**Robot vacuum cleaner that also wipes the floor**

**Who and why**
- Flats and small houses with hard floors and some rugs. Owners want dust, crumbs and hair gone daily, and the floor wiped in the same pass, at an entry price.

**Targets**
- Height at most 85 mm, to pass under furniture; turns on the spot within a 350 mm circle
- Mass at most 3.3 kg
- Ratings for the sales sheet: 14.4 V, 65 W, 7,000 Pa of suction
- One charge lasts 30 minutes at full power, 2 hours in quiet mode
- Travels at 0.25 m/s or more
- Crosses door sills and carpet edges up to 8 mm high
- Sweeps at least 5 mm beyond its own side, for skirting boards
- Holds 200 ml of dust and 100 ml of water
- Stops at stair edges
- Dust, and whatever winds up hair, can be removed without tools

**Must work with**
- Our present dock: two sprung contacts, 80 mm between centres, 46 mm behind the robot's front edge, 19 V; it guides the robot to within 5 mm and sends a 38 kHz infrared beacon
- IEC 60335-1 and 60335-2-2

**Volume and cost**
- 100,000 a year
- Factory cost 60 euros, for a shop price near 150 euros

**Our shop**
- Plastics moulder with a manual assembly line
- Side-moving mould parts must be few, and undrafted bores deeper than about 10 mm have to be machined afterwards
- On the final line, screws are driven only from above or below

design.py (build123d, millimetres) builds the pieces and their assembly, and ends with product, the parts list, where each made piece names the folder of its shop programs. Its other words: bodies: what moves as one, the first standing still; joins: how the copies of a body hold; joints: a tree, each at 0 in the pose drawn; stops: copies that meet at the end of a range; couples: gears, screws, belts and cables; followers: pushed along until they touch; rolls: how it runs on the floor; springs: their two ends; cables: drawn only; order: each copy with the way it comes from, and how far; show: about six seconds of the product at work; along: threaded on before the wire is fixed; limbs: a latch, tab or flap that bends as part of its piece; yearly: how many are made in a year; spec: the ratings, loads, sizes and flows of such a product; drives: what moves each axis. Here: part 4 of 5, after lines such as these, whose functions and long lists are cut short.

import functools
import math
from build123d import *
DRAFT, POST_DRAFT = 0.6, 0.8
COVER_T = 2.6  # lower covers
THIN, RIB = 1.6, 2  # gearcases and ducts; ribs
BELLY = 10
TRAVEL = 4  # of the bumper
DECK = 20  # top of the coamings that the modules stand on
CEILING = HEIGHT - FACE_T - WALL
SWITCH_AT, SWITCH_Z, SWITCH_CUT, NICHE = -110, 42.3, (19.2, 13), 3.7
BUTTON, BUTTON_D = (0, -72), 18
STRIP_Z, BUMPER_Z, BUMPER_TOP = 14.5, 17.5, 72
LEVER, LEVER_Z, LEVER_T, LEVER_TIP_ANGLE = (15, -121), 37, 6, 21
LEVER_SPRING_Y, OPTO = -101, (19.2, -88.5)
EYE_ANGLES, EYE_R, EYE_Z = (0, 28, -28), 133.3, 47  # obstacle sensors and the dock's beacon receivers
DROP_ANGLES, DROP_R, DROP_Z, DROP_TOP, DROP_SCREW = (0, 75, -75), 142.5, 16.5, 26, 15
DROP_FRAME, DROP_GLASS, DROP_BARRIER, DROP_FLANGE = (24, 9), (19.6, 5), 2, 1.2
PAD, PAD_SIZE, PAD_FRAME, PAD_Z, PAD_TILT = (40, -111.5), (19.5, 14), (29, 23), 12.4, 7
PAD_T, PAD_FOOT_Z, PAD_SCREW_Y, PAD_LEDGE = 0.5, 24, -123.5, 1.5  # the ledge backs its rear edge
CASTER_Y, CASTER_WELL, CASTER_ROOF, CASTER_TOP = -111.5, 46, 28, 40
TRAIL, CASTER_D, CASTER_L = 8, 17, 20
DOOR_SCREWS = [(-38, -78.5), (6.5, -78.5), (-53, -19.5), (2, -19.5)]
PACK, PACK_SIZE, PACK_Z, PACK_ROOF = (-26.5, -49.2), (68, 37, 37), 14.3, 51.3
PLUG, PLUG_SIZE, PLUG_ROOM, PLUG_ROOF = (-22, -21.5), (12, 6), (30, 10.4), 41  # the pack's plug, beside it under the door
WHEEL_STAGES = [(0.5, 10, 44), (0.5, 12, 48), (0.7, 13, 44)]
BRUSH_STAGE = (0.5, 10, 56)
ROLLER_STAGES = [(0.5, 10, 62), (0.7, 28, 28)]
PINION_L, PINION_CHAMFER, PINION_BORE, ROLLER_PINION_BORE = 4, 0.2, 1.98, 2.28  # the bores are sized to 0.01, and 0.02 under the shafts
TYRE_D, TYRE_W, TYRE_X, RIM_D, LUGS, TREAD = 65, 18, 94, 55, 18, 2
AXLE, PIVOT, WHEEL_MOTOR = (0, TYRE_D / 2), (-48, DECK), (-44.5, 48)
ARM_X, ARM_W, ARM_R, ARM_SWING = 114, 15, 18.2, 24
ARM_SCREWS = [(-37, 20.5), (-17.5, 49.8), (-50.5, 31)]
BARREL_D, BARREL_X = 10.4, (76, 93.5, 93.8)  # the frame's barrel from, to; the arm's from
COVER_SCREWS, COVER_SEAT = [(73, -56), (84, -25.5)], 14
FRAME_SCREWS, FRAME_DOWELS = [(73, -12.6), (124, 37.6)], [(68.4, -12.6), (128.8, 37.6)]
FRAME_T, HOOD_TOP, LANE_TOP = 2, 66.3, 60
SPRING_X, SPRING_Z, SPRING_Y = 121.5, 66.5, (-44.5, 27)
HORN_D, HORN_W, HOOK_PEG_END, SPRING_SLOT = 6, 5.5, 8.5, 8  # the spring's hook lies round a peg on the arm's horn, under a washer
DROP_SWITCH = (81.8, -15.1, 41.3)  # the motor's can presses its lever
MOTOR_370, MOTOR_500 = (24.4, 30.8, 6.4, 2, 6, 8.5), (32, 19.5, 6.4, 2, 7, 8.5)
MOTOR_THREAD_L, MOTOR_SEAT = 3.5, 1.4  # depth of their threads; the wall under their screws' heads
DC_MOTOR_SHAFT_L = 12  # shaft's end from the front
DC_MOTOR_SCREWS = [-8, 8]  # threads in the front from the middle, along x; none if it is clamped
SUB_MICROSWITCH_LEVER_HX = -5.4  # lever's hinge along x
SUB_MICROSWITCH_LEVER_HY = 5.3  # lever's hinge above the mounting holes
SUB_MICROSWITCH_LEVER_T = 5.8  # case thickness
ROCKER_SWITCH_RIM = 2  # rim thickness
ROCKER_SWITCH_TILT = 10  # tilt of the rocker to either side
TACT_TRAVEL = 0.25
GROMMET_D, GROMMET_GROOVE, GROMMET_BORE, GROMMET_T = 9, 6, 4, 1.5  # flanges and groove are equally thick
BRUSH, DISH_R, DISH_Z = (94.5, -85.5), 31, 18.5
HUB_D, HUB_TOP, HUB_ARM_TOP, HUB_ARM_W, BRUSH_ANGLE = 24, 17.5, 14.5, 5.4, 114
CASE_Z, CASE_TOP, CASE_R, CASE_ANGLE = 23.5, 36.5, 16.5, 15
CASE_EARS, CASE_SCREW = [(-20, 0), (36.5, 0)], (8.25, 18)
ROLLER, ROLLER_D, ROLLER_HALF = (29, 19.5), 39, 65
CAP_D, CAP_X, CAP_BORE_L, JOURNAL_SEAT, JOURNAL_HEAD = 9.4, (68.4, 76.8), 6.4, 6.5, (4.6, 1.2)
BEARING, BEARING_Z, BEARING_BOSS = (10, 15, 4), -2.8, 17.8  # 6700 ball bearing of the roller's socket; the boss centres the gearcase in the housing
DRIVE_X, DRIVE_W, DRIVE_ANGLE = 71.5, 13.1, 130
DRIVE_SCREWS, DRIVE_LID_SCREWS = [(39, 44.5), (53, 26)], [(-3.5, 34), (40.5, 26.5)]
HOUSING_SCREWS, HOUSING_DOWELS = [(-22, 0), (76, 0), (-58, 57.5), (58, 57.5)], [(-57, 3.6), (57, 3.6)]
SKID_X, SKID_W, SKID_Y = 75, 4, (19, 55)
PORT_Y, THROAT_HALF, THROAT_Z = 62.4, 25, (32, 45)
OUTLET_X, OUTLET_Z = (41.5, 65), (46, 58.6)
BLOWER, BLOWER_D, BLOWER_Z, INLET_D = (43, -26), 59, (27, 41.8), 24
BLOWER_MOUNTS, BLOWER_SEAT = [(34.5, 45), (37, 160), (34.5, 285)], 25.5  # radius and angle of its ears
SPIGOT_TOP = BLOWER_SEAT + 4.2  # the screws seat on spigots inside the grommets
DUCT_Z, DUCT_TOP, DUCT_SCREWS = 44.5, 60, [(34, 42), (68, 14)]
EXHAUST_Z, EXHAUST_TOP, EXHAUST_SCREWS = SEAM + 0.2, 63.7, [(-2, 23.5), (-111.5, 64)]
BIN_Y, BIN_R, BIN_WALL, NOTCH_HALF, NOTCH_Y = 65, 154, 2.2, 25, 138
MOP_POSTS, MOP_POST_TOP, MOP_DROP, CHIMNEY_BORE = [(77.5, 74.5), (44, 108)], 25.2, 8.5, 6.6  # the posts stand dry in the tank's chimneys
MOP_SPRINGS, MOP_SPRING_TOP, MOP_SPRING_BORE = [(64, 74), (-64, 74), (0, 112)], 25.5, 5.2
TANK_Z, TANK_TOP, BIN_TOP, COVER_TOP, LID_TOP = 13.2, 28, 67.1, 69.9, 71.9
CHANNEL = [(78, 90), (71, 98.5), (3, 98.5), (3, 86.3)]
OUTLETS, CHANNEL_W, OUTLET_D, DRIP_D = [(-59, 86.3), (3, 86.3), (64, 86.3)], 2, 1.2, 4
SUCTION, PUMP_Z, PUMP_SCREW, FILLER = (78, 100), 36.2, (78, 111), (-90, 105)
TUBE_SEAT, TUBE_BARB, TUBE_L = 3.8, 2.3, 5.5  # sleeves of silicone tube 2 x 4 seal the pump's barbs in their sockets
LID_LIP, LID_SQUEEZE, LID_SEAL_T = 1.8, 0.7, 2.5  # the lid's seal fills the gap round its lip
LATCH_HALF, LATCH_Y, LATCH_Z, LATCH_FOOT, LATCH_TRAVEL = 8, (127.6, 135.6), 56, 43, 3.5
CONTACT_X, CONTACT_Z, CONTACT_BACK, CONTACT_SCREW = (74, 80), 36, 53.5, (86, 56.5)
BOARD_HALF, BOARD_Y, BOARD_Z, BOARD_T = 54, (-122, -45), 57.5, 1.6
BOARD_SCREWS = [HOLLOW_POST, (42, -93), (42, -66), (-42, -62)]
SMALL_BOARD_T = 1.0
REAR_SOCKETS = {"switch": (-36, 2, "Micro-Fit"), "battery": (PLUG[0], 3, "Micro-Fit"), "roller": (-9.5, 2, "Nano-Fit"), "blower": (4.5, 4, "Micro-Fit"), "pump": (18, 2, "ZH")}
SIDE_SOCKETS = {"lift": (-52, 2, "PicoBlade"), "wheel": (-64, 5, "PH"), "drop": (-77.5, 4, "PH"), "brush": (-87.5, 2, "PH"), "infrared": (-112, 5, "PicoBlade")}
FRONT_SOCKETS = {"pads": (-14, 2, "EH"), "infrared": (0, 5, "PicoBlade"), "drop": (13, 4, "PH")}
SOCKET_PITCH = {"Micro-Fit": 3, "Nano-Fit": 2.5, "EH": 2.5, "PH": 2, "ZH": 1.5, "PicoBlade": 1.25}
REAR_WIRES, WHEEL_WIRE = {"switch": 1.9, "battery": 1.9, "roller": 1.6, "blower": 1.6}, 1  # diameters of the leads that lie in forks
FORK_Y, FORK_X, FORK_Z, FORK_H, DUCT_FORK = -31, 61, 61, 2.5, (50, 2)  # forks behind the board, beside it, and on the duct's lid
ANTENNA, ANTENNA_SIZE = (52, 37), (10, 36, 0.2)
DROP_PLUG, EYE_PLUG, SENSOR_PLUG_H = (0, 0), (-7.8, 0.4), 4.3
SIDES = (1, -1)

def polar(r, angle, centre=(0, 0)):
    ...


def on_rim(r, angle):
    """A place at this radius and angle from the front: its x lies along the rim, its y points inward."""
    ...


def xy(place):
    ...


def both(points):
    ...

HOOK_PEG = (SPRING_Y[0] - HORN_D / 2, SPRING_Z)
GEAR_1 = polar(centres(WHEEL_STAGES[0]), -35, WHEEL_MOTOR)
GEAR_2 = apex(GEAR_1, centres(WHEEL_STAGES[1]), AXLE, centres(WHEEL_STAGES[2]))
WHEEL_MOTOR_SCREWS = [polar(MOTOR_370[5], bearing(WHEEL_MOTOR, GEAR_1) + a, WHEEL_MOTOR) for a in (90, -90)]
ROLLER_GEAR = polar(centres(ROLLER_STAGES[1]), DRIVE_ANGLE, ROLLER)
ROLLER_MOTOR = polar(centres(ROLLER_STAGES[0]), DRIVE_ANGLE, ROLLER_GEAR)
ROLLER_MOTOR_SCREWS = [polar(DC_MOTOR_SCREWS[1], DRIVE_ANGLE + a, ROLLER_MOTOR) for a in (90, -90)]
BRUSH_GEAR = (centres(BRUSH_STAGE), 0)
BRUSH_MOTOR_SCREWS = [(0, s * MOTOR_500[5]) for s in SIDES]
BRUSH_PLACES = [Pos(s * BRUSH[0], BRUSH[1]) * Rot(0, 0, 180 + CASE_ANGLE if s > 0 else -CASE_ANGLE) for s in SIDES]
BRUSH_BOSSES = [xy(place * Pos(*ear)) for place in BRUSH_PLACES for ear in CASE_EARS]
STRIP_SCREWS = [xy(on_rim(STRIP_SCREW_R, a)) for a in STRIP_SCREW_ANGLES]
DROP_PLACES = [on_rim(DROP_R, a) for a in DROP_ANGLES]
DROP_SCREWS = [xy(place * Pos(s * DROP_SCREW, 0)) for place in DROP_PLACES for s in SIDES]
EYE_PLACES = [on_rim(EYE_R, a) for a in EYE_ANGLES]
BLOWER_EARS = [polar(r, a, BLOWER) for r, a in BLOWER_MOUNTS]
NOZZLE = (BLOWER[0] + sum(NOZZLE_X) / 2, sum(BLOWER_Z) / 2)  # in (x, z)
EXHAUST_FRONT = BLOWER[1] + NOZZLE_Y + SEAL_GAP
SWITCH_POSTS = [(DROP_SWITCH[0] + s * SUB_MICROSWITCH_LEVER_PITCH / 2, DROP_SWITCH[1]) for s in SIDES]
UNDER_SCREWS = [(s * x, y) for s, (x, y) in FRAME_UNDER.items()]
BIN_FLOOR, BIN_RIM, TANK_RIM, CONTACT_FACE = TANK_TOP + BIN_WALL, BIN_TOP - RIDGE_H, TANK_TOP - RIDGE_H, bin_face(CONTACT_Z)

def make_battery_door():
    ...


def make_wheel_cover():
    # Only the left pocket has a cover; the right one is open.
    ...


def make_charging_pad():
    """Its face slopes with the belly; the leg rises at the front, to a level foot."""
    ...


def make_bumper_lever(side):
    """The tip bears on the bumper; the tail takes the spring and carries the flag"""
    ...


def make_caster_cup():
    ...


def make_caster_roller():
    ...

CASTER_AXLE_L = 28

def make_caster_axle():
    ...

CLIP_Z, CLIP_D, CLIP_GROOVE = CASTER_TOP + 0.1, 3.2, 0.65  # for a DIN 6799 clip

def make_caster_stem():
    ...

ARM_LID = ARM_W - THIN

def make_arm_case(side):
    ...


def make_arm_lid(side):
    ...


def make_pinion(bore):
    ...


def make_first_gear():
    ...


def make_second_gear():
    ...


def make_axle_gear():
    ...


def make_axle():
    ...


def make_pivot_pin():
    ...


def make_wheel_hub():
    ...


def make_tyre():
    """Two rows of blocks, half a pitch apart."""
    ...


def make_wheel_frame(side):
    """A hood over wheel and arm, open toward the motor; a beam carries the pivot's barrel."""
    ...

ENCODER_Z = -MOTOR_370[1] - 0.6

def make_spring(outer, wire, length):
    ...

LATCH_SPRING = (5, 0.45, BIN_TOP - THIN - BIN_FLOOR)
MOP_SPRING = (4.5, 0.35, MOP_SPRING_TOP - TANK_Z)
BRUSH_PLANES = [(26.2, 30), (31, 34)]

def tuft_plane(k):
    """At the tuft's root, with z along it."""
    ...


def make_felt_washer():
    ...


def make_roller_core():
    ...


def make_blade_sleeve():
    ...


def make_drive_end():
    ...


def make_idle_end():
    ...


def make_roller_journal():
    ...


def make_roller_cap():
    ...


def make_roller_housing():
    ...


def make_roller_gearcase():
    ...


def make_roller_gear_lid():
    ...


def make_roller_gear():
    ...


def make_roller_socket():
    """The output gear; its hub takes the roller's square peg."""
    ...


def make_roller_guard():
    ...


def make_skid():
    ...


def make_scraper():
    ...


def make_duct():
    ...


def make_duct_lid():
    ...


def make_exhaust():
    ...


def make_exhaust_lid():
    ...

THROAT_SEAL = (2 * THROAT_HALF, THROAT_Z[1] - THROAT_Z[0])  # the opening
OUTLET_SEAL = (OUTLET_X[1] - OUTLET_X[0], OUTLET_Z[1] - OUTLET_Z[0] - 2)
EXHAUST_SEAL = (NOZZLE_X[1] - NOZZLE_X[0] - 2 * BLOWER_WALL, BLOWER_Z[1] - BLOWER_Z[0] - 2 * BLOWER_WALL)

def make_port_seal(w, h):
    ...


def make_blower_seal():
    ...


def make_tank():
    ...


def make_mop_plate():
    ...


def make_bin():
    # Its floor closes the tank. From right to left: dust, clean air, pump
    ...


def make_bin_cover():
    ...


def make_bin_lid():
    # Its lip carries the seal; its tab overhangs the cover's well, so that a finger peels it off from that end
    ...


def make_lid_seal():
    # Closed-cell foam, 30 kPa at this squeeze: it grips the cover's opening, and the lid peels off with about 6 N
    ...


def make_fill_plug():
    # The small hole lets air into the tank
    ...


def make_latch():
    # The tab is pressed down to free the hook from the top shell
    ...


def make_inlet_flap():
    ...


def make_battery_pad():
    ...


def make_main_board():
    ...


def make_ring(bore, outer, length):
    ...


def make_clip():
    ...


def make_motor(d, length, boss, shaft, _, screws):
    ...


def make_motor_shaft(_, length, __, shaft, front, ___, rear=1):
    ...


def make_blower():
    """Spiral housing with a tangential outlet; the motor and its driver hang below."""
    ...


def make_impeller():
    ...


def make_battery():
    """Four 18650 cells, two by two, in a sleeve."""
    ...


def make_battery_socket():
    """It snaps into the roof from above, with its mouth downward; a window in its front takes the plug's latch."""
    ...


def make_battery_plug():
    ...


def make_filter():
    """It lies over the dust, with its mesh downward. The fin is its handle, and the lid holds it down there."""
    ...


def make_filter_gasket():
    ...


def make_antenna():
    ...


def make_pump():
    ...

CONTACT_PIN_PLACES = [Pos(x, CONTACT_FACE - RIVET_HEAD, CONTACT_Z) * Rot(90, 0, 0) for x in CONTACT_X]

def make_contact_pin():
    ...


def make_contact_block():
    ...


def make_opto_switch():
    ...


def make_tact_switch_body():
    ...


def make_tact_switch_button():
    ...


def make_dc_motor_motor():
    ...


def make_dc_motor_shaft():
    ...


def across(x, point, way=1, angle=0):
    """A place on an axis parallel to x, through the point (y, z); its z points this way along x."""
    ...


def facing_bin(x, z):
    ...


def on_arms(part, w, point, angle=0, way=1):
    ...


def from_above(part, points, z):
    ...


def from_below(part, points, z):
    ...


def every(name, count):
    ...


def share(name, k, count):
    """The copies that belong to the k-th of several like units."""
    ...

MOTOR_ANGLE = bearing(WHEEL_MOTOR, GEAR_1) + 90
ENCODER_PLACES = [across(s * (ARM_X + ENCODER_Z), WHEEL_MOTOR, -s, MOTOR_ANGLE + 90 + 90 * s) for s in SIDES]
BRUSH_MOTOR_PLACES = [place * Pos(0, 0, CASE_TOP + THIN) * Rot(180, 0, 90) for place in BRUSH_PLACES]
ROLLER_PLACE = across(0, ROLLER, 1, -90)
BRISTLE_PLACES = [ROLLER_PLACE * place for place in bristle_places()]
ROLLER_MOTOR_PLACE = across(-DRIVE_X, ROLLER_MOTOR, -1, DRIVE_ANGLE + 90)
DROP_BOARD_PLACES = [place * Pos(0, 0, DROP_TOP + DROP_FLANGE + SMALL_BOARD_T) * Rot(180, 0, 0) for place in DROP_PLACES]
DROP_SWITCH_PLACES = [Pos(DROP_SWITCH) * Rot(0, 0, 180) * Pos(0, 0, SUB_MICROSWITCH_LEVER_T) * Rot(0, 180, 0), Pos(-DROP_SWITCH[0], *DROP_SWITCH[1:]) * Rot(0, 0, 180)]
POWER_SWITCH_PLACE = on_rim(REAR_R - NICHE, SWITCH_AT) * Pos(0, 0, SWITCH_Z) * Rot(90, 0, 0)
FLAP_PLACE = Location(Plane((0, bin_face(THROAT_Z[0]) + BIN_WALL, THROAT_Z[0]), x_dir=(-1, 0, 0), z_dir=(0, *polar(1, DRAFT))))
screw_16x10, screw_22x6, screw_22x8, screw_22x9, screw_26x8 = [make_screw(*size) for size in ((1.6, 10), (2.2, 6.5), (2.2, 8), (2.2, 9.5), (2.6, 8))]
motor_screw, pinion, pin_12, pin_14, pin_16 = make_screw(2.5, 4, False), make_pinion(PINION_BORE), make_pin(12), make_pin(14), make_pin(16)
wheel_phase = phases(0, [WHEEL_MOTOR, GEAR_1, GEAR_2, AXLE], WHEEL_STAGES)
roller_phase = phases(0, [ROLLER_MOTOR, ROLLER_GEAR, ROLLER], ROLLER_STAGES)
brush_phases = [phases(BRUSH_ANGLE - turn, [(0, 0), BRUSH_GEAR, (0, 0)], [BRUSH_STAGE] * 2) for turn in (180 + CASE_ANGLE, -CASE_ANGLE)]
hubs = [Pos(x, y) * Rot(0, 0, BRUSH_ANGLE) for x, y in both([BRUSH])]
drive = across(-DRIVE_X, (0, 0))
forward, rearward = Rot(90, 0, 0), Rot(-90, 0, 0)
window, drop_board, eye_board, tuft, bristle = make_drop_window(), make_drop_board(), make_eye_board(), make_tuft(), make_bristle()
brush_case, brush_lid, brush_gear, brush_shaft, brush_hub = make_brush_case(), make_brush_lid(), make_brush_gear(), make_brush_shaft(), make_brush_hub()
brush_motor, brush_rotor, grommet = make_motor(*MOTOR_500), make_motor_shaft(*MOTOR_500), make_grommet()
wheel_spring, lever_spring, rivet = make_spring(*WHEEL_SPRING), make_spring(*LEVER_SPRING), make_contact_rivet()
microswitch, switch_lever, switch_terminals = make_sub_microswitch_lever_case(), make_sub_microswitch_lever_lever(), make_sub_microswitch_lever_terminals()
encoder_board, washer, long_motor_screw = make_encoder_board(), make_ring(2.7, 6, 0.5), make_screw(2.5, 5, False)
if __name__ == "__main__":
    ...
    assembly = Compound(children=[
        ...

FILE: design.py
        *from_below(screw_22x6, STRIP_SCREWS, STRIP_Z + 1.6),  # Strip screw
        Pos(*LEVER, LEVER_Z) * make_bumper_lever(1),  # Left bumper lever-1
        Pos(-LEVER[0], LEVER[1], LEVER_Z) * make_bumper_lever(-1),  # Right bumper lever-1
        *[across(s * 1.05, (LEVER_SPRING_Y, LEVER_Z + LEVER_T / 2), s) * lever_spring for s in SIDES],  # Lever spring
        *from_above(washer, both([LEVER]), LEVER_Z + LEVER_T + 0.2),  # Lever washer
        *from_above(screw_22x8, both([LEVER]), LEVER_Z + LEVER_T + 0.7),  # Lever screw
        *from_above(make_charging_pad(), both([PAD]), PAD_Z),  # Charging pad
        *from_above(screw_22x6, both([(PAD[0], PAD_SCREW_Y)]), PAD_FOOT_Z + PAD_T),  # Pad screw
        *[place * Pos(0, 0, DROP_Z) * Rot(0, 0, a) * window for place in DROP_PLACES for a in (0, 180)],  # Drop window
        *[place * drop_board for place in DROP_BOARD_PLACES],  # Drop board
        *from_above(screw_22x8, DROP_SCREWS, DROP_TOP + DROP_FLANGE + SMALL_BOARD_T),  # Drop screw
        *[place * Pos(0, 0, EYE_Z) * eye_board for place in EYE_PLACES],  # Infrared board
        *from_above(screw_22x6, [xy(place) for place in EYE_PLACES], EYE_Z + SMALL_BOARD_T),  # Infrared screw
        Pos(0, CASTER_Y) * make_caster_cup(),  # Caster cup-1
        Pos(0, CASTER_Y) * make_caster_stem(),  # Caster stem-1
        Pos(0, CASTER_Y, CLIP_Z) * make_clip(),  # Caster clip-1
        across(0, (CASTER_Y + TRAIL, CASTER_D / 2)) * make_caster_roller(),  # Caster roller-1
        across(-CASTER_AXLE_L / 2, (CASTER_Y + TRAIL, CASTER_D / 2)) * make_caster_axle(),  # Caster axle-1
        Pos(*PACK, PACK_Z) * make_battery(),  # Battery-1
        Pos(*PLUG, PLUG_ROOF) * make_battery_socket(),  # Battery socket-1
        Pos(*PLUG, PLUG_ROOF) * make_battery_plug(),  # Battery plug-1
        Pos(*PACK, BELLY + COVER_T) * make_battery_pad(),  # Battery pad-1
        make_battery_door(),  # Battery door-1
        *from_below(screw_26x8, DOOR_SCREWS, BELLY + 2.6),  # Door screw
        make_wheel_cover(),  # Wheel cover-1
        *from_below(screw_22x6, COVER_SCREWS, BELLY + 2.3),  # Cover screw
        make_wheel_frame(1),  # Left wheel frame-1
        make_wheel_frame(-1),  # Right wheel frame-1
        *from_above(screw_26x8, both(FRAME_SCREWS), DECK + FRAME_T),  # Frame screw
        *from_below(screw_26x8, UNDER_SCREWS, DECK - 2),  # Frame under screw
        across(ARM_X, (0, 0)) * make_arm_case(1),  # Left arm case-1
        across(-ARM_X, (0, 0)) * make_arm_case(-1),  # Right arm case-1
        across(ARM_X, (0, 0)) * make_arm_lid(1),  # Left arm lid-1
        across(-ARM_X, (0, 0)) * make_arm_lid(-1),  # Right arm lid-1
        *[across(s * (ARM_X + ARM_LID - 0.6), point, s) * screw_22x8 for s in SIDES for point in ARM_SCREWS],  # Arm screw
        *on_arms(make_pivot_pin(), BARREL_X[0] - 0.1 - ARM_X, PIVOT),  # Pivot pin
        *on_arms(make_motor(*MOTOR_370), 0, WHEEL_MOTOR, MOTOR_ANGLE),  # Wheel motor
        *on_arms(make_motor_shaft(*MOTOR_370, 6.2), 0, WHEEL_MOTOR),  # Wheel motor shaft
        *[across(s * (ARM_X + MOTOR_SEAT), point, s) * motor_screw for s in SIDES for point in WHEEL_MOTOR_SCREWS],  # Wheel motor screw
        *[place * encoder_board for place in ENCODER_PLACES],  # Encoder board
        *on_arms(make_ring(1.95, 14, 2.5), ENCODER_Z - 3.1, WHEEL_MOTOR, 0, -1),  # Encoder magnet
        *on_arms(pinion, 2, WHEEL_MOTOR, wheel_phase[0]),  # Wheel pinion
        *on_arms(make_first_gear(), 0, GEAR_1, wheel_phase[1]),  # First gear
        *on_arms(make_second_gear(), 0, GEAR_2, wheel_phase[2]),  # Second gear
        *on_arms(make_axle_gear(), 0, AXLE, wheel_phase[3]),  # Axle gear
        *[across(s * ARM_X, point, s) * pin_14 for s in SIDES for point in (GEAR_1, GEAR_2)],  # Arm gear pin
        *on_arms(make_ring(4, 8, 8), 0.6, AXLE),  # Axle bush
        *on_arms(make_axle(), 0, AXLE),  # Axle
        *on_arms(make_wheel_hub(), TYRE_X - ARM_X, AXLE, -90),  # Wheel hub
        *on_arms(make_tyre(), TYRE_X - ARM_X, AXLE, -90),  # Tyre
        *[Pos(s * SPRING_X, SPRING_Y[0], SPRING_Z) * rearward * wheel_spring for s in SIDES],  # Wheel spring
        *on_arms(washer, HOOK_PEG_END, HOOK_PEG),  # Hook washer
        *on_arms(screw_22x6, HOOK_PEG_END + 0.5, HOOK_PEG),  # Hook screw
        *[place * microswitch for place in DROP_SWITCH_PLACES],  # Drop switch
        *[place * switch_terminals for place in DROP_SWITCH_PLACES],  # Drop switch terminals
        *[place * switch_lever for place in DROP_SWITCH_PLACES],  # Drop switch lever
        *from_above(screw_16x10, both(SWITCH_POSTS), DROP_SWITCH[2] + SUB_MICROSWITCH_LEVER_T),  # Switch screw
        *[place * brush_case for place in BRUSH_PLACES],  # Brush case
        *[place * brush_lid for place in BRUSH_PLACES],  # Brush lid
        *[place * Pos(*CASE_SCREW, CASE_TOP + THIN) * screw_22x8 for place in BRUSH_PLACES],  # Brush lid screw
        *from_above(screw_22x9, BRUSH_BOSSES, CASE_TOP + THIN),  # Brush case screw
        *[place * brush_motor for place in BRUSH_MOTOR_PLACES],  # Brush motor
        *[place * brush_rotor for place in BRUSH_MOTOR_PLACES],  # Brush motor shaft
        *[place * screw for place in BRUSH_PLACES for screw in from_below(motor_screw, BRUSH_MOTOR_SCREWS, CASE_TOP + THIN - MOTOR_SEAT)],  # Brush motor screw
        *[place * Pos(0, 0, BRUSH_PLANES[1][0] + PINION_L) * Rot(0, 0, phase[0]) * Rot(180, 0, 0) * pinion for place, phase in zip(BRUSH_PLACES, brush_phases)],  # Brush pinion
        *[place * Pos(*BRUSH_GEAR) * Rot(0, 0, phase[1]) * brush_gear for place, phase in zip(BRUSH_PLACES, brush_phases)],  # Brush gear
        *[place * Pos(*BRUSH_GEAR, CASE_Z + 0.2) * pin_12 for place in BRUSH_PLACES],  # Brush gear pin
        *[hub * brush_shaft for hub in hubs],  # Brush shaft
        *from_above(make_felt_washer(), both([BRUSH]), HUB_TOP + 0.1),  # Felt washer
        *[hub * brush_hub for hub in hubs],  # Brush hub
        *[hub * Rot(0, 0, 120 * k) * tuft for hub in hubs for k in range(3)],  # Tuft
        *from_below(screw_22x6, both([BRUSH]), BELLY + 2.4),  # Brush screw
        make_roller_housing(),  # Roller housing-1
        *from_above(screw_26x8, HOUSING_SCREWS, DECK + 2),  # Housing screw
        drive * make_roller_gearcase(),  # Roller gearcase-1
        drive * make_roller_gear_lid(),  # Roller gear lid-1
        *[across(-DRIVE_X - THIN, point, -1) * screw_22x6 for point in DRIVE_SCREWS],  # Gearcase screw
        *[across(-DRIVE_X - DRIVE_W - THIN, point, -1) * screw_22x8 for point in DRIVE_LID_SCREWS],  # Gear lid screw
        ROLLER_MOTOR_PLACE * make_dc_motor_motor(),  # Roller motor-1
        ROLLER_MOTOR_PLACE * make_dc_motor_shaft(),  # Roller motor shaft-1
        *[across(-DRIVE_X - 1.8, point, -1) * long_motor_screw for point in ROLLER_MOTOR_SCREWS],  # Roller motor screw
        across(PINION_L - DRIVE_X - DC_MOTOR_SHAFT_L, ROLLER_MOTOR, -1, roller_phase[0]) * make_pinion(ROLLER_PINION_BORE),  # Roller pinion-1
        across(-DRIVE_X, ROLLER_GEAR, 1, roller_phase[1]) * make_roller_gear(),  # Roller gear-1
        across(-DRIVE_X, ROLLER_GEAR, -1) * pin_16,  # Roller gear pin-1
        across(-DRIVE_X, ROLLER, 1, roller_phase[2]) * make_roller_socket(),  # Roller socket-1
        across(BEARING_Z - DRIVE_X, ROLLER) * make_ring(BEARING[0], BEARING[0] + 2.2, BEARING[2]),  # Bearing inner ring-1
        across(BEARING_Z - DRIVE_X, ROLLER) * make_ring(BEARING[0] + 2.3, *BEARING[1:]),  # Bearing outer ring-1
        ROLLER_PLACE * make_roller_core(),  # Roller core-1
        ROLLER_PLACE * make_blade_sleeve(),  # Blade sleeve-1
        *[place * bristle for place in BRISTLE_PLACES],  # Bristle
        across(-ROLLER_HALF, ROLLER, -1) * make_drive_end(),  # Drive end-1
        across(ROLLER_HALF, ROLLER) * make_idle_end(),  # Idle end-1
        across(ROLLER_HALF + 3 - JOURNAL_SEAT, ROLLER) * make_roller_journal(),  # Roller journal-1
        across(CAP_X[0], ROLLER) * make_roller_cap(),  # Roller cap-1
        make_roller_guard(),  # Roller guard-1
        *from_above(make_skid(), both([(SKID_X, 0)]), 0),  # Skid
        make_scraper(),  # Scraper-1
        facing_bin(0, sum(THROAT_Z) / 2) * make_port_seal(*THROAT_SEAL),  # Throat seal-1
        facing_bin(sum(OUTLET_X) / 2, sum(OUTLET_Z) / 2) * make_port_seal(*OUTLET_SEAL),  # Outlet seal-1
        Pos(*BLOWER) * make_blower(),  # Blower-1
        Pos(*BLOWER) * make_impeller(),  # Impeller-1
        *from_above(grommet, BLOWER_EARS, BLOWER_SEAT + 2 * GROMMET_T),  # Grommet
        *from_above(washer, BLOWER_EARS, SPIGOT_TOP),  # Blower washer
        *from_above(screw_22x9, BLOWER_EARS, SPIGOT_TOP + 0.5),  # Blower screw
        Pos(*BLOWER, BLOWER_Z[1]) * make_blower_seal(),  # Blower seal-1
        make_duct(),  # Duct-1
        make_duct_lid(),  # Duct lid-1
        *from_above(screw_22x6, DUCT_SCREWS, DUCT_Z + THIN),  # Duct screw
        Pos(*ANTENNA, DUCT_TOP + THIN) * make_antenna(),  # Antenna-1
        make_exhaust(),  # Exhaust-1
        make_exhaust_lid(),  # Exhaust lid-1
        Pos(0, EXHAUST_FRONT, EXHAUST_Z) * Rot(90 + DRAFT, 0, 0) * Pos(NOZZLE[0], NOZZLE[1] - EXHAUST_Z) * make_port_seal(*EXHAUST_SEAL),  # Exhaust seal-1
        *from_above(screw_22x6, EXHAUST_SCREWS, EXHAUST_Z + THIN),  # Exhaust screw
        make_contact_block(),  # Contact block-1
        *[place * make_contact_pin() for place in CONTACT_PIN_PLACES],  # Contact pin
        Pos(*CONTACT_SCREW, CONTACT_Z - 1.4) * screw_22x6,  # Contact screw-1
        Pos(0, 0, BOARD_Z) * make_main_board(),  # Main board-1
        *from_above(screw_22x6, BOARD_SCREWS, BOARD_Z + BOARD_T),  # Board screw
        *from_above(make_opto_switch(), both([OPTO]), BOARD_Z),  # Bumper switch
        Pos(*BUTTON, BOARD_Z + BOARD_T) * make_tact_switch_body(),  # Start switch-1
        Pos(*BUTTON, BOARD_Z + BOARD_T) * make_tact_switch_button(),  # Start switch plunger-1
        make_tank(),  # Tank-1
        make_mop_plate(),  # Mop plate-1
        *from_above(make_spring(*MOP_SPRING), MOP_SPRINGS, TANK_Z),  # Mop spring
        *from_above(washer, both(MOP_POSTS), MOP_POST_TOP),  # Mop washer
        *from_above(screw_22x6, both(MOP_POSTS), MOP_POST_TOP + 0.5),  # Mop screw
        make_bin(),  # Bin-1
        make_bin_cover(),  # Bin cover-1
        make_bin_lid(),  # Bin lid-1
        Pos(0, 0, COVER_TOP - LID_SEAL_T) * make_lid_seal(),  # Lid seal-1
        make_filter(),  # Filter-1
        make_filter_gasket(),  # Filter gasket-1
        FLAP_PLACE * make_inlet_flap(),  # Inlet flap-1
        Pos(*FILLER, COVER_TOP) * make_fill_plug(),  # Fill plug-1
        make_latch(),  # Latch-1
        Pos(0, sum(LATCH_Y) / 2, BIN_FLOOR) * make_spring(*LATCH_SPRING),  # Latch spring-1
        make_pump(),  # Pump-1
        Pos(*PUMP_SCREW, PUMP_Z + 1.5) * screw_22x6,  # Pump screw-1
        *from_above(make_ring(2, 4, TUBE_L), [CHANNEL[0], SUCTION], PUMP_Z - TUBE_L),  # Water tube
        *[Pos(x, CONTACT_FACE, CONTACT_Z) * forward * rivet for x in CONTACT_X],  # Contact rivet
    ])


# Product

BLACK, GLOSS, TURQUOISE, AQUA, WHITE = "#2b2b2d plastic", "#141416 plastic", "#3fe0e0 plastic", "#5fd8dc plastic", "#ecebe4 plastic"
UP, DOWN, LEFT, RIGHT, FRONT, REAR = [0, 0, 1], [0, 0, -1], [1, 0, 0], [-1, 0, 0], [0, -1, 0], [0, 1, 0]
HANDS = [(1, 1, "left", "Left"), (2, -1, "right", "Right")]  # copy number, side, names


def made(name, material, finish, folder=None, **more):
    return {name: {"folder": folder or name.lower().replace(" ", "_"), "material": material, "finish": finish, **more}}


def bought(name, what, finish=None, material=None, grams=None, **more):
    return {name: {"bought": what, **({"finish": finish} if finish else {}), **({"material": material, "grams": grams} if material else {}), **more}}


def motor_unit(name, what, screws, grams, shaft_grams, depth=MOTOR_THREAD_L):
    threads = [{"male": False, "d": 2.5, "pitch": 0.45, "from": [s * screws, 0, 0], "to": [s * screws, 0, -depth]} for s in SIDES]
    return bought(name, what, "zinc steel", "steel", grams, threads=threads) | bought(name + " shaft", what, "steel", "steel", shaft_grams)


def at(place, *point):
    return list((place * Pos(*point)).position)


def merged(*tables):
    return {name: entry for table in tables for name, entry in table.items()}


def put(names, way=None, travel=None, **more):
    return {"put": [names] if isinstance(names, str) else names, **({"from": way, "travel": travel} if way else {}), **more}


def hinge(name, on, at, axis, **more):
    return {"name": name, "type": "hinge", "on": on, "moves": name, "at": list(at), "axis": axis, **more}


def slide(name, on, at, axis, span, **more):
    return {"name": name, "type": "slide", "on": on, "moves": name, "at": list(at), "axis": axis, "range": span, **more}


def geared(follows, drive, stage, pinion_copy, wheel_copy):
    return {"follows": follows, "drive": drive, "ratio": -stage[2] / stage[1], "between": [pinion_copy, wheel_copy]}


SCREWS = {
    "TAPPING 1.6x10": ["Switch screw"],
    "TAPPING 2.2x6.5": ["Board screw", "Strip screw", "Pad screw", "Infrared screw", "Cover screw", "Brush screw", "Gearcase screw", "Duct screw", "Exhaust screw", "Contact screw", "Pump screw", "Hook screw"],
    "TAPPING 2.2x8": ["Drop screw", "Lever screw", "Arm screw", "Brush lid screw", "Gear lid screw"],
    "TAPPING 2.2x9.5": ["Brush case screw", "Blower screw"],
    "TAPPING 2.6x8": ["Shell screw", "Door screw", "Frame screw", "Frame under screw", "Housing screw"],
    "ISO7045 M2.5x4": ["Wheel motor screw", "Brush motor screw"],  # these and the next come with a locking patch
    "ISO7045 M2.5x5": ["Roller motor screw"],
}
BLOWER_NAME = "brushless suction motor 14.4 V 50 W with impeller and driver, 7000 Pa"
MICROSWITCH_NAME = "subminiature microswitch with lever, 13 x 6, 3 A, PCB"
ROCKER_NAME = "rectangular rocker switch 21 x 15, cut-out 19.2 x 13, 1-pole, 10 A"
CONTACT_NAME = "spring contact block, 2 pins, 2 A"
BEARING_NAME = "sealed ball bearing 6700-2RS, 10 x 15 x 4"
TACT_NAME = "tactile switch 6 x 6 x 5, surface mount, 1.6 N"
FILTER_NAME = "pleated air filter cartridge 100 x 42 x 10, 220 cm2, with mesh pre-screen and foam band"

pieces = merged(
    *[made(name, "PC-ABS", BLACK) for name in ("Chassis", "Top shell", "Bumper", "Bumper strip", "Battery door", "Wheel cover", "Roller housing")],
    *[made(name, "ABS", BLACK) for name in ("Wheel hub", "Duct", "Duct lid", "Exhaust", "Exhaust lid", "Button")],
    *[made(name, "PA6-GF30", BLACK) for name in ("Left wheel frame", "Right wheel frame", "Left arm case", "Right arm case", "Left arm lid", "Right arm lid", "Roller gearcase", "Roller gear lid", "Brush case", "Brush lid")],
    *[made(name, "acetal (POM)", WHITE) for name in ("First gear", "Axle gear", "Brush shaft", "Roller socket", "Left bumper lever", "Right bumper lever")],
    *[made(name, "PA6", WHITE) for name in ("Second gear", "Brush gear", "Roller gear")],
    *[made(name, "ABS", TURQUOISE) for name in ("Roller guard", "Roller core", "Drive end", "Idle end")],
    *[made(name, "PC", AQUA) for name in ("Tank", "Bin", "Bin cover", "Bin lid")],
    *[made(name, "foam", "dark grey foam") for name in ("Throat seal", "Outlet seal", "Blower seal", "Exhaust seal", "Lid seal", "Battery pad")],
    *[made(name, "rubber EPDM", "black rubber") for name in ("Buffer strip", "Skid", "Scraper")],
    *[made(name, "FR4", "green") for name in ("Main board", "Encoder board", "Drop board", "Infrared board")],
    *[made(name, "spring steel", "blackened steel") for name in ("Wheel spring", "Lever spring")],
    *[made(name, "cold-heading steel C10C", "zinc steel") for name in ("Pivot pin", "Caster stem", "Caster axle", "Roller journal")], made("Axle", "bolt steel 23MnB4", "zinc steel"),
    *[made(name, "stainless steel 304", "stainless steel") for name in ("Latch spring", "Mop spring")],

    made("Wheel pinion", "brass C360", "brass", "pinion"), made("Brush pinion", "brass C360", "brass", "pinion"), made("Roller pinion", "brass C360", "brass"),
    made("Faceplate", "PC", GLOSS), made("Bumper window", "PC", GLOSS), made("Drop window", "PC", "#3a3a3e plastic"), made("Light guide", "PC", "clear"),
    made("Charging pad", "steel DC01", "nickel"), made("Caster cup", "PA6", GLOSS), made("Caster roller", "acetal (POM)", BLACK),
    made("Tyre", "TPE", "#38383a rubber"), made("Brush hub", "PP", TURQUOISE), made("Felt washer", "felt", "grey felt"),
    made("Blade sleeve", "silicone", "#4fe3e3 rubber"), made("Roller cap", "acetal (POM)", TURQUOISE), made("Mop plate", "PC", "#9fdadc plastic"),
    made("Fill plug", "silicone", "#3fe0e0 rubber"), made("Latch", "acetal (POM)", BLACK), made("Inlet flap", "rubber EPDM", "black rubber"),
    *[bought(name, size, "blackened steel") for size, names in SCREWS.items() for name in names],
    *[bought(name, "ISO7089 M2.5") for name in ("Lever washer", "Blower washer", "Hook washer")], bought("Caster clip", "DIN6799 3.2"),
    bought("Mop screw", "TAPPING 2.2x6.5", "stainless steel"), bought("Mop washer", "ISO7089 M2.5", "stainless steel"),
    bought("Arm gear pin", "ISO2338 2x14"), bought("Roller gear pin", "ISO2338 2x16"), bought("Brush gear pin", "ISO2338 2x12"),
    bought("Axle bush", "sintered bronze bush 4 x 8 x 8", "bronze", "sintered bronze SINT-A50, oil-soaked", 2),
    motor_unit("Wheel motor", "brushed DC motor 370, 12 V 3 W, 6000 rpm, two shaft ends", MOTOR_370[5], 52, 1),
    motor_unit("Brush motor", "brushed DC motor 500, 12 V 1.5 W, 5800 rpm", MOTOR_500[5], 45, 0.65),
    motor_unit("Roller motor", "small brushed DC motor 385, 12 V, 9500 rpm", DC_MOTOR_SCREWS[1], 75.2, 0.48, 6),
    bought("Encoder magnet", "plastic-bonded encoder magnet disc 14 x 2.5, 8 poles", "dark grey", "plastic-bonded ferrite", 1.3),
    bought("Blower", BLOWER_NAME, "black plastic", "PBT", 130), bought("Impeller", BLOWER_NAME, "grey plastic", "PBT", 20),
    bought("Grommet", "rubber grommet for a 6 mm hole, 6 x 4, 1.5 mm panel", "black rubber", "rubber", 0.23, flexible=True),
    bought("Battery", "lithium-ion battery pack 4S 18650, 14.4 V 2600 mAh, with protection board and thermistor", "#2458b8 plastic", "lithium-ion cells", 200),
    bought("Battery socket", "snap-in panel socket, 3 poles, 3 mm pitch, 10 A", "black plastic", "pa66", 1.3), bought("Battery plug", "latching plug, 3 poles, 3 mm pitch, 10 A", "black plastic", "pa66", 0.9),
    bought("Drop switch", MICROSWITCH_NAME, "black plastic", "pbt", 0.45), bought("Drop switch lever", MICROSWITCH_NAME, "stainless steel", "stainless steel 301", 0.1),
    bought("Drop switch terminals", MICROSWITCH_NAME, "silver-plated", "brass", 0.066),
    bought("Power switch", ROCKER_NAME, "black plastic", "pa66", 3), bought("Rocker", ROCKER_NAME, "black plastic", "pa66", 1),
    bought("Start switch", TACT_NAME, "black plastic", "pa6", 0.25), bought("Start switch plunger", TACT_NAME, "grey plastic", "pom", 0.034),
    bought("Bumper switch", "slotted optical switch ITR9608-F, 5 mm gap", "black plastic", "PC", 0.8),
    bought("Tuft", "nylon bristle tuft 2.6 x 60", "#1c1c1c plastic", "nylon bristles", 0.25, flexible=True),
    bought("Bristle", "nylon bristle tuft 2.2 x 16, with its wire staple", "#1c1c1c plastic", "nylon bristles", 0.06),
    bought("Bearing inner ring", BEARING_NAME, "steel", "bearing steel", 0.8), bought("Bearing outer ring", BEARING_NAME, "steel", "bearing steel", 1.1),
    bought("Filter", FILTER_NAME, "white", "polyester", 16), bought("Filter gasket", FILTER_NAME, "dark grey foam", "foam", 0.3),
    bought("Antenna", "self-adhesive foil antenna 2.4 GHz, 36 x 10, with 1.13 mm coaxial lead and U.FL plug", "black plastic", "polyimide", 0.2),
    bought("Pump", "micro diaphragm water pump 3.3 V 0.5 W, with check valves", "white plastic", "POM", 14),
    bought("Water tube", "silicone tube 2 x 4", "clear", "silicone", 0.06),
    bought("Contact block", CONTACT_NAME, "black plastic", "PBT", 1), bought("Contact pin", CONTACT_NAME, "gold", "brass", 0.25),
    bought("Contact rivet", "RIVET 2x2.2", "nickel"),  # its lead is soldered to the inner head
)

BRISTLES = every("Bristle", len(BRISTLE_PLACES))
bodies = {
    "body": [],
    "bumper": ["Bumper-1", "Bumper window-1", "Buffer strip-1", "Bumper strip-1", *every("Strip screw", 8)],
    "caster": ["Caster cup-1", "Caster stem-1", "Caster clip-1", "Caster axle-1"],
    "caster roller": ["Caster roller-1"],
    "roller": ["Roller core-1", "Blade sleeve-1", *BRISTLES, "Drive end-1", "Idle end-1", "Roller journal-1", "Roller socket-1", "Bearing inner ring-1"],  # the socket only turns with it, by the square peg, and stays in the gearcase when it is taken out
    "roller gear": ["Roller gear-1"],
    "roller rotor": ["Roller motor shaft-1", "Roller pinion-1"],
    "blower": ["Impeller-1"],
    "bin": ["Tank-1", *every("Mop spring", 3), "Bin-1", "Bin cover-1", "Bin lid-1", "Lid seal-1", "Filter-1", "Filter gasket-1", "Inlet flap-1", "Fill plug-1", "Latch spring-1", "Pump-1", "Pump screw-1", *every("Water tube", 2), *every("Contact rivet", 2)],
    "mop plate": ["Mop plate-1", *every("Mop washer", 4), *every("Mop screw", 4)],
    "latch": ["Latch-1"],
    "button": ["Button-1", "Start switch plunger-1"],
    "rocker": ["Rocker-1"],
}
joints = [
    slide("bumper", "body", (0, -150, 40), REAR, [0, TRAVEL]),  # it also floats 2.5 mm to each side and turns a little, so that a slanting knock moves the lever on its own side
    hinge("caster", "body", (0, CASTER_Y, CASTER_ROOF), UP),
    hinge("caster roller", "caster", (0, CASTER_Y + TRAIL, CASTER_D / 2), LEFT),
    hinge("roller", "body", (0, *ROLLER), LEFT),
    hinge("roller gear", "body", (-DRIVE_X, *ROLLER_GEAR), LEFT),
    hinge("roller rotor", "body", (-DRIVE_X, *ROLLER_MOTOR), LEFT),
    hinge("blower", "body", (*BLOWER, BLOWER_Z[0]), UP),
    slide("bin", "body", (0, BIN_Y, TANK_TOP), REAR, [0, 100], comes_out=True, after={"latch": LATCH_TRAVEL}, holds_by=["Latch-1", "Top shell-1"]),
    slide("mop plate", "bin", (0, OUTLETS[0][1], TANK_Z), DOWN, [0, MOP_DROP], holds_by="load"),  # the floor bears it up through the cloth, against its springs' 2 to 4.3 N
    slide("latch", "bin", (0, sum(LATCH_Y) / 2, LATCH_Z), DOWN, [0, LATCH_TRAVEL]),
    slide("button", "body", (*BUTTON, CEILING), DOWN, [0, TACT_TRAVEL], holds_by=["Start switch-1", "Start switch plunger-1"]),  # the switch's dome lifts both
    hinge("rocker", "body", at(POWER_SWITCH_PLACE, 0, 0, ROCKER_SWITCH_RIM / 2), UP, range=[0, 2 * ROCKER_SWITCH_TILT], holds_by=["Power switch-1", "Rocker-1"]),
]
joins = [
    ["Button-1", "Start switch plunger-1", "press"], ["Faceplate-1", "Top shell-1", "glue"], ["Light guide-1", "Top shell-1", "glue"], ["Power switch-1", "Chassis-1", "snap"],
    ["Bumper window-1", "Bumper-1", "glue"], ["Buffer strip-1", "Bumper-1", "glue"], ["Battery pad-1", "Battery door-1", "glue"],
    ["Battery socket-1", "Chassis-1", "snap"], ["Battery plug-1", "Battery socket-1", "snap"],
    ["Caster stem-1", "Caster cup-1", "press"], ["Caster axle-1", "Caster cup-1", "press"], ["Caster clip-1", "Caster stem-1", "snap"],
    ["Roller pinion-1", "Roller motor shaft-1", "press"], ["Roller gear pin-1", "Roller gearcase-1", "press"],
    ["Blade sleeve-1", "Roller core-1", "press"], ["Drive end-1", "Roller core-1", "glue"], ["Idle end-1", "Roller core-1", "glue"], ["Roller journal-1", "Idle end-1", "press"],
    *[[name, "Roller core-1", "press"] for name in BRISTLES], ["Bearing inner ring-1", "Roller socket-1", "press"], ["Bearing outer ring-1", "Roller gearcase-1", "press"],
    ["Roller guard-1", "Chassis-1", "snap"], *[[name, "Roller guard-1", "glue"] for name in ("Skid-1", "Skid-2", "Scraper-1")],
    ["Throat seal-1", "Roller housing-1", "glue"], ["Outlet seal-1", "Duct-1", "glue"], ["Blower seal-1", "Blower-1", "glue"], ["Exhaust seal-1", "Exhaust-1", "glue"], ["Antenna-1", "Duct lid-1", "glue"],
    *[[name, "Main board-1", "solder"] for name in ("Bumper switch-1", "Bumper switch-2", "Start switch-1")],
    ["Bin-1", "Tank-1", "weld"], ["Bin cover-1", "Bin-1", "weld"], ["Duct lid-1", "Duct-1", "weld"], ["Exhaust lid-1", "Exhaust-1", "weld"],  # ultrasonic
    ["Lid seal-1", "Bin lid-1", "glue"], ["Lid seal-1", "Bin cover-1", "press"],
    ["Fill plug-1", "Bin cover-1", "press"], ["Inlet flap-1", "Bin-1", "glue"],
    *[[name, "Pump-1", "press"] for name in every("Water tube", 2)],
]
couples = [
    geared("roller gear", "roller", ROLLER_STAGES[1], "Roller gear-1", "Roller socket-1"),
    geared("roller rotor", "roller gear", ROLLER_STAGES[0], "Roller pinion-1", "Roller gear-1"),
]
drives = [
    {"joint": "roller", "by": ["Roller motor-1", "Roller motor shaft-1"], "rated": 0.04, "peak": 0.2, "speed": 7800},
    {"joint": "blower", "by": ["Blower-1", "Impeller-1"], "rated": 0.008, "peak": 0.012, "speed": 240000},
]
stops = [
    {"joint": "bumper", "at": TRAVEL, "between": ["Bumper-1", "Chassis-1"]}, {"joint": "bumper", "at": 0, "between": ["Bumper-1", "Chassis-1"]},
    {"joint": "latch", "at": LATCH_TRAVEL, "between": ["Latch-1", "Bin-1"]}, {"joint": "latch", "at": 0, "between": ["Latch-1", "Bin cover-1"]},
    {"joint": "mop plate", "at": MOP_DROP, "between": ["Mop washer-1", "Tank-1"]}, {"joint": "mop plate", "at": 0, "between": ["Mop plate-1", "Tank-1"]},
]
springs = [
    {"copy": "Latch spring-1", "from": ["bin", [0, sum(LATCH_Y) / 2, BIN_FLOOR]], "to": ["latch", [0, sum(LATCH_Y) / 2, BIN_TOP - THIN]]},
    *[{"copy": name, "from": ["bin", [*pin, MOP_SPRING_TOP]], "to": ["mop plate", [*pin, TANK_Z]]} for name, pin in zip(every("Mop spring", 3), MOP_SPRINGS)],
]
followers, modules = [], []

for k, s, hand, Hand in HANDS:
    arm, wheel, brush, outward, inward = f"{hand} arm", f"{hand} wheel", f"{hand} brush", [s, 0, 0], [-s, 0, 0]
    case, lid, frame, lever = f"{Hand} arm case-1", f"{Hand} arm lid-1", f"{Hand} wheel frame-1", f"{Hand} bumper lever-1"
    own = {name: f"{name}-{k}" for name in pieces}
    bodies |= {
        arm: [case, lid, own["Pivot pin"], own["Wheel motor"], own["Encoder board"], own["Axle bush"], own["Hook washer"], own["Hook screw"], *share("Arm screw", k, 3), *share("Wheel motor screw", k, 2), *share("Arm gear pin", k, 2)],
        wheel: [own[name] for name in ("Axle", "Axle gear", "Wheel hub", "Tyre")],
        f"{hand} second gear": [own["Second gear"]],
        f"{hand} first gear": [own["First gear"]],
        f"{hand} wheel rotor": [own[name] for name in ("Wheel motor shaft", "Wheel pinion", "Encoder magnet")],
        f"{hand} drop switch": [own["Drop switch lever"]],
        brush: [own["Brush shaft"], own["Brush hub"], own["Brush screw"], own["Felt washer"], *share("Tuft", k, 3)],
        f"{hand} brush gear": [own["Brush gear"]],
        f"{hand} brush rotor": [own["Brush motor shaft"], own["Brush pinion"]],
        f"{hand} lever": [lever],
    }
    joints += [
        hinge(arm, "body", (s * ARM_X, *PIVOT), RIGHT, range=[0, ARM_SWING], lifted=True, holds_by="load"),  # the robot's weight holds it up on its stop, against the spring
        *[hinge(name, arm, (s * ARM_X, *point), LEFT) for name, point in ((wheel, AXLE), (f"{hand} second gear", GEAR_2), (f"{hand} first gear", GEAR_1), (f"{hand} wheel rotor", WHEEL_MOTOR))],
        hinge(f"{hand} drop switch", "body", at(DROP_SWITCH_PLACES[k - 1], SUB_MICROSWITCH_LEVER_HX, SUB_MICROSWITCH_LEVER_HY, SUB_MICROSWITCH_LEVER_T / 2), [0, 0, s], range=[0, 10.5]),
        hinge(brush, "body", (s * BRUSH[0], BRUSH[1], CASE_Z), [0, 0, -s]),
        hinge(f"{hand} brush gear", "body", (*xy(BRUSH_PLACES[k - 1] * Pos(*BRUSH_GEAR)), CASE_Z), [0, 0, -s]),
        hinge(f"{hand} brush rotor", "body", (s * BRUSH[0], BRUSH[1], CASE_TOP), [0, 0, -s]),
        hinge(f"{hand} lever", "body", (s * LEVER[0], LEVER[1], LEVER_Z), [0, 0, s], range=[0, 9]),
    ]
    couples += [
        geared(f"{hand} second gear", wheel, WHEEL_STAGES[2], own["Second gear"], own["Axle gear"]),
        geared(f"{hand} first gear", f"{hand} second gear", WHEEL_STAGES[1], own["First gear"], own["Second gear"]),
        geared(f"{hand} wheel rotor", f"{hand} first gear", WHEEL_STAGES[0], own["Wheel pinion"], own["First gear"]),
        geared(f"{hand} brush gear", brush, BRUSH_STAGE, own["Brush gear"], own["Brush shaft"]),
        geared(f"{hand} brush rotor", f"{hand} brush gear", BRUSH_STAGE, own["Brush pinion"], own["Brush gear"]),
    ]
    followers += [{"joint": f"{hand} lever", "between": [lever, "Bumper-1"], "toward": -1}, {"joint": f"{hand} drop switch", "between": [own["Drop switch lever"], own["Wheel motor"]], "toward": -1}]
    drives += [
        {"joint": wheel, "by": [own["Wheel motor"], own["Wheel motor shaft"]], "rated": 0.11, "peak": 0.5, "speed": 528},
        {"joint": brush, "by": [own["Brush motor"], own["Brush motor shaft"]], "rated": 0.035, "peak": 0.15, "speed": 960},
    ]
    stops += [{"joint": arm, "at": angle, "between": [case, frame]} for angle in (0, ARM_SWING)]
    springs += [
        {"copy": own["Wheel spring"], "from": [arm, [s * SPRING_X, SPRING_Y[0], SPRING_Z]], "to": ["body", [s * SPRING_X, SPRING_Y[1], SPRING_Z]]},
        {"copy": own["Lever spring"], "from": ["body", [s * 1.05, LEVER_SPRING_Y, LEVER_Z + LEVER_T / 2]], "to": [f"{hand} lever", [s * (LEVER[0] - 1.2), LEVER_SPRING_Y, LEVER_Z + LEVER_T / 2]]},
    ]
    joins += [
        *[[name, case, "press"] for name in (own["Pivot pin"], own["Axle bush"], *share("Arm gear pin", k, 2))],
        *[[own[a], own[b], "press"] for a, b in (("Wheel pinion", "Wheel motor shaft"), ("Encoder magnet", "Wheel motor shaft"), ("Axle gear", "Axle"), ("Wheel hub", "Axle"), ("Tyre", "Wheel hub"), ("Brush pinion", "Brush motor shaft"), ("Brush gear pin", "Brush case"))],
        *[[own["Brush hub"], name, "overmould"] for name in share("Tuft", k, 3)],
        [own["Encoder board"], own["Wheel motor"], "solder"],
    ]
    modules += [
        {"group": f"{hand} motor", "steps": [put([own["Wheel motor"], own["Wheel motor shaft"]]), put(own["Wheel pinion"], outward, 8), put(own["Encoder board"], inward, 10), put(own["Encoder magnet"], inward, 6)]},
        {"group": f"{hand} axle", "steps": [put(own["Axle"]), put(own["Axle gear"], outward, 10)]},
        {"group": f"{hand} tyred hub", "steps": [put(own["Wheel hub"]), put(own["Tyre"], outward, 22)]},
        {"group": f"{hand} wheel module", "steps": [
            put(case), put(own["Axle bush"], outward, 18), put(f"@{hand} motor", inward, 40), put(share("Wheel motor screw", k, 2), outward, 20), put(share("Arm gear pin", k, 2), outward, 20),
            put(own["First gear"], outward, 18), put(own["Second gear"], outward, 15), put(f"@{hand} axle", outward, 32), put(lid, outward, 10), put(share("Arm screw", k, 3), outward, 14),
            put(f"@{hand} tyred hub", inward, 45), put(frame, REAR, 100), put(own["Pivot pin"], inward, 45), put([own["Drop switch"], own["Drop switch lever"], own["Drop switch terminals"]], UP, 30),
            put(share("Switch screw", k, 2), UP, 35), put(own["Wheel spring"], UP, 10), put(own["Hook washer"], outward, 8), put(own["Hook screw"], outward, 14)]},
        {"group": f"{hand} brush motor", "steps": [
            put([own["Brush motor"], own["Brush motor shaft"]]), put(own["Brush pinion"], DOWN, 8), put(own["Brush lid"], DOWN, 12), put(share("Brush motor screw", k, 2), DOWN, 10)]},
        {"group": f"{hand} brush drive", "steps": [
            put(own["Brush case"]), put(own["Brush gear pin"], UP, 16), put(own["Brush shaft"], UP, 26), put(own["Brush gear"], UP, 15), put(f"@{hand} brush motor", UP, 10), put(own["Brush lid screw"], UP, 12)]},
        {"group": f"{hand} side brush", "steps": [  # the hub comes out of its mould with the tufts in it
            put(own["Brush hub"]), *[put(name, list(Plane(Rot(0, 0, BRUSH_ANGLE) * Location(tuft_plane(n))).z_dir), 15) for n, name in enumerate(share("Tuft", k, 3))]]},
        {"group": f"{hand} sprung lever", "steps": [put(lever), put(own["Lever spring"], inward, 5)]},
    ]

order = [
    *modules,
    {"group": "caster", "steps": [put("Caster cup-1"), put("Caster stem-1", UP, 12), put("Caster roller-1", DOWN, 20), put("Caster axle-1", LEFT, 40)]},
    {"group": "roller motor", "steps": [put(["Roller motor-1", "Roller motor shaft-1"]), put("Roller pinion-1", RIGHT, 8)]},
    {"group": "roller drive", "steps": [
        put("Roller gearcase-1"), put("@roller motor", LEFT, 16), put(every("Roller motor screw", 2), RIGHT, 20), put("Roller gear pin-1", RIGHT, 20),
        put(["Bearing inner ring-1", "Bearing outer ring-1"], RIGHT, 20), put("Roller socket-1", RIGHT, 20), put("Roller gear-1", RIGHT, 18), put("Roller gear lid-1", RIGHT, 8), put(every("Gear lid screw", 2), RIGHT, 12)]},
    {"group": "roller unit", "steps": [put("Roller housing-1"), put("@roller drive", RIGHT, 50), put(every("Gearcase screw", 2), RIGHT, 24), put("Throat seal-1", REAR, 6)]},
    {"group": "roller", "steps": [
        put("Roller core-1"), put("Blade sleeve-1", LEFT, 135), *[put(name, list(Plane(place).z_dir), 18) for name, place in zip(BRISTLES, BRISTLE_PLACES)],
        put("Drive end-1", RIGHT, 12), put("Idle end-1", LEFT, 12), put("Roller cap-1", LEFT, 10), put("Roller journal-1", LEFT, 18)]},
    {"group": "guard", "steps": [put("Roller guard-1"), put(every("Skid", 2), DOWN, 8), put("Scraper-1", DOWN, 10)]},
    {"group": "blower", "steps": [put(["Blower-1", "Impeller-1"]), *[put(name, [*polar(1, a), 0], 10) for name, (_, a) in zip(every("Grommet", 3), BLOWER_MOUNTS)], put("Blower seal-1", UP, 5)]},
    {"group": "duct", "steps": [put("Duct-1"), put("Duct lid-1", UP, 5), put("Outlet seal-1", REAR, 6), put("Antenna-1", UP, 5)]},
    {"group": "exhaust", "steps": [put("Exhaust-1"), put("Exhaust lid-1", UP, 5), put("Exhaust seal-1", FRONT, 6)]},
    {"group": "main board", "steps": [put("Main board-1"), put(every("Bumper switch", 2), DOWN, 6), put(["Start switch-1", "Start switch plunger-1"], UP, 6)]},
    {"group": "bumper", "steps": [put("Bumper-1"), put("Bumper window-1", FRONT, 40), put("Buffer strip-1", UP, 52)]},
    {"group": "top", "steps": [put("Top shell-1"), put("Light guide-1", DOWN, 10), put("Faceplate-1", UP, 6)]},
    {"group": "door", "steps": [put("Battery door-1"), put("Battery pad-1", UP, 6)]},
    {"group": "lid", "steps": [put("Bin lid-1"), put("Lid seal-1", DOWN, 5)]},
    {"group": "pump", "steps": [put("Pump-1"), put(every("Water tube", 2), DOWN, 8)]},
    {"group": "bin", "steps": [
        put("Tank-1"), put(every("Mop spring", 3), DOWN, 15), put("Mop plate-1", DOWN, 16), put(every("Mop washer", 4), UP, 6), put(every("Mop screw", 4), UP, 12),
        put("Bin-1", UP, 15), put(every("Contact rivet", 2), FRONT, 8), put("Inlet flap-1", path=[[0, 1, 0], [0, 0, 42]]), put("@pump", UP, 57), put("Pump screw-1", UP, 42),
        put("Latch spring-1", UP, 42), put("Latch-1", UP, 28), put("Bin cover-1", UP, 26), put(["Filter-1", "Filter gasket-1"], UP, 22), put("@lid", UP, 6), put("Fill plug-1", UP, 8)]},
    put("Chassis-1"),
    put(every("Charging pad", 2), path=[[0, -PAD_LEDGE, 0], [0, 0, 55]]), put(every("Pad screw", 2), UP, 50), put("Battery socket-1", UP, 35),
    put(every("Drop window", 6), UP, 50), put(every("Drop board", 3), UP, 40), put(every("Drop screw", 6), UP, 45),
    put("@caster", DOWN, 40), put("Caster clip-1", RIGHT, 8),
    put("@left sprung lever", UP, 30), put("@right sprung lever", UP, 30), put(every("Lever washer", 2), UP, 22), put(every("Lever screw", 2), UP, 30),
    put("@left brush drive", UP, 55), put("@right brush drive", UP, 55), put(every("Brush case screw", 4), UP, 40),
    put("@roller unit", UP, 65), put(every("Housing screw", 4), UP, 60),
    put("@left wheel module", UP, 70), put("@right wheel module", UP, 70), put(every("Frame screw", 4), UP, 60), put(every("Frame under screw", 2), DOWN, 25),
    put("@blower", UP, 55), put(every("Blower washer", 3), UP, 40), put(every("Blower screw", 3), UP, 50), put("@duct", UP, 30), put(every("Duct screw", 2), UP, 30),
    put(["Contact block-1", *every("Contact pin", 2)], UP, 40), put("Contact screw-1", UP, 45), put(every("Infrared board", 3), UP, 25), put(every("Infrared screw", 3), UP, 30),
    put("@main board", UP, 25), put(every("Board screw", 4), UP, 20), put("Button-1", UP, 10),
    put(["Power switch-1", "Rocker-1"], [*xy(on_rim(1, SWITCH_AT)), 0], 25),  # every lead is plugged in now, and pressed into its fork
    put("@exhaust", path=[[0, 1.5, 2], [0, 0, 45]]), put(every("Exhaust screw", 2), UP, 25),
    put("@bin", REAR, 100), put("@bumper", UP, 62), put("@top", UP, 32), put(every("Shell screw", 6), DOWN, 55),
    put("Bumper strip-1", DOWN, 20), put(every("Strip screw", 8), DOWN, 15),
    put("Battery-1", DOWN, 45), put("Battery plug-1", DOWN, 32), put("@door", DOWN, 10), put(every("Door screw", 4), DOWN, 15), put("Wheel cover-1", DOWN, 20), put(every("Cover screw", 2), DOWN, 15),
    put("@roller", path=[[4.3, 0, 0], [0, 0, -42]]), put("@guard", DOWN, 22),
    put(every("Felt washer", 2), DOWN, 15), put("@left side brush", DOWN, 15), put("@right side brush", DOWN, 15), put(every("Brush screw", 2), DOWN, 12),
]


def socket(edge, name):
    """A socket's mouth on the main board: its place, the way out, its pins and its series."""
    z = BOARD_Z + BOARD_T + 2.4
    if edge in SIDES:
        y, *pins = SIDE_SOCKETS[name]
        return Vector(edge * BOARD_HALF, y, z), Vector(edge, 0, 0), *pins
    x, *pins = (REAR_SOCKETS if edge == "rear" else FRONT_SOCKETS)[name]
    return Vector(x, BOARD_Y[edge == "rear"], z), Vector(REAR if edge == "rear" else FRONT), *pins


def wire(d, colour, points, leaves, arrives, first="body", last="body"):
    points = [Vector(p) for p in points]
    ways = [Vector(leaves), *[(b - a).normalized() + (c - b).normalized() for a, b, c in zip(points, points[1:], points[2:])], Vector(arrives)]
    on = [first] * (len(points) - 1) + [last]
    return {"d": d, "finish": f"{colour} plastic", "through": [[body, [round(v, 2) for v in p], [round(v, 3) for v in way.normalized()]] for body, p, way in zip(on, points, ways)]}


def loom(mouth, d, route, ends, arrives, last="body"):
    """Wires side by side from a socket's pins, along a route, to their terminals."""
    start, out, pins, series = mouth
    path, beside = [start, *map(Vector, route), sum(map(Vector, ends), Vector()) / pins], [out.cross(Vector(REAR if out.Z else UP))]
    for a, c in zip(path, path[2:]):
        way = (c - a).normalized()
        beside.append((beside[-1] - way * beside[-1].dot(way)).normalized())
    ends = sorted(ends, key=lambda end: Vector(end).dot(beside[-1]))
    gaps = [SOCKET_PITCH[series]] + [1.05 * d] * len(route)
    return [wire(d, colour, [*[p + u * gap * (n - (pins - 1) / 2) for p, u, gap in zip(path, beside, gaps)], end], out, arrives, last=last)
            for n, (end, colour) in enumerate(zip(ends, ["red", "black", "yellow", "white", "blue"]))]


def sensor_plug(place, centre, z, pins):
    return [at(place, centre[0] + n - (pins - 1) / 2, centre[1], z) for n in range(pins)]


def eye_plug(k):
    return sensor_plug(EYE_PLACES[k], EYE_PLUG, EYE_Z + SMALL_BOARD_T + SENSOR_PLUG_H, FRONT_SOCKETS["infrared"][1])


def drop_plug(k):
    return sensor_plug(DROP_BOARD_PLACES[k], DROP_PLUG, -SENSOR_PLUG_H, FRONT_SOCKETS["drop"][1])


def forked(name, route, ends, arrives, crimp=0):
    """A lead from the rear of the main board, through its fork."""
    mouth, out, pins, series = socket("rear", name)
    return loom((mouth - crimp * out, out, pins, series), REAR_WIRES[name], [(REAR_SOCKETS[name][0], y, FORK_Z) for y in (FORK_Y - 3, FORK_Y + 2)] + route, ends, arrives)


# Rails:
#   VBAT 14.4 V from the pack, with its own protection and thermistor; 18 AWG through the plug under the door, 10 A fuse, then the rocker switch, which cuts every drive.
#   VM 14.4 V behind the switch: 4.5 A at work, 9 A with every drive at its peak. 3V3, 2 A, from a step-down converter.
#   DOCK 19 V, from the pads to a BQ24650, which charges at 0.6 A to 16.8 V, watches the thermistor and ends by itself; it needs no controller, and so revives a flat pack.
# Loads and inputs, each on a keyed socket of the main board:
#   the 12 V motors are pulsed down to their rating;
#   wheel motors: a DRV8871 bridge each, limited to 0.8 A, 26 AWG; their Hall encoders share that lead, the lift switches have their own;
#   roller motor (3.1 A, 20 AWG) and side-brush motors (0.3 A, 26 AWG): a low-side MOSFET, a diode and a shunt each, by which the controller stops a stalled one;
#   the right side brush's socket has its poles the other way round, so that both brushes sweep inward;
#   pump (26 AWG): a MOSFET and a diode, through the spring contacts;
#   blower: VM to its own driver, 3.5 A, 20 AWG, with a PWM and a speed wire;
#   three drop and three obstacle sensors, 30 AWG: the receivers are always powered and only the emitters are pulsed, so that daylight is read and taken off;
#   each obstacle board also has a 38 kHz receiver for the dock's beacon; bumper switches and start button sit on the main board; the antenna lies on the duct's lid.
fork_x, fork_y, lid_top = *DUCT_FORK, DUCT_TOP + THIN
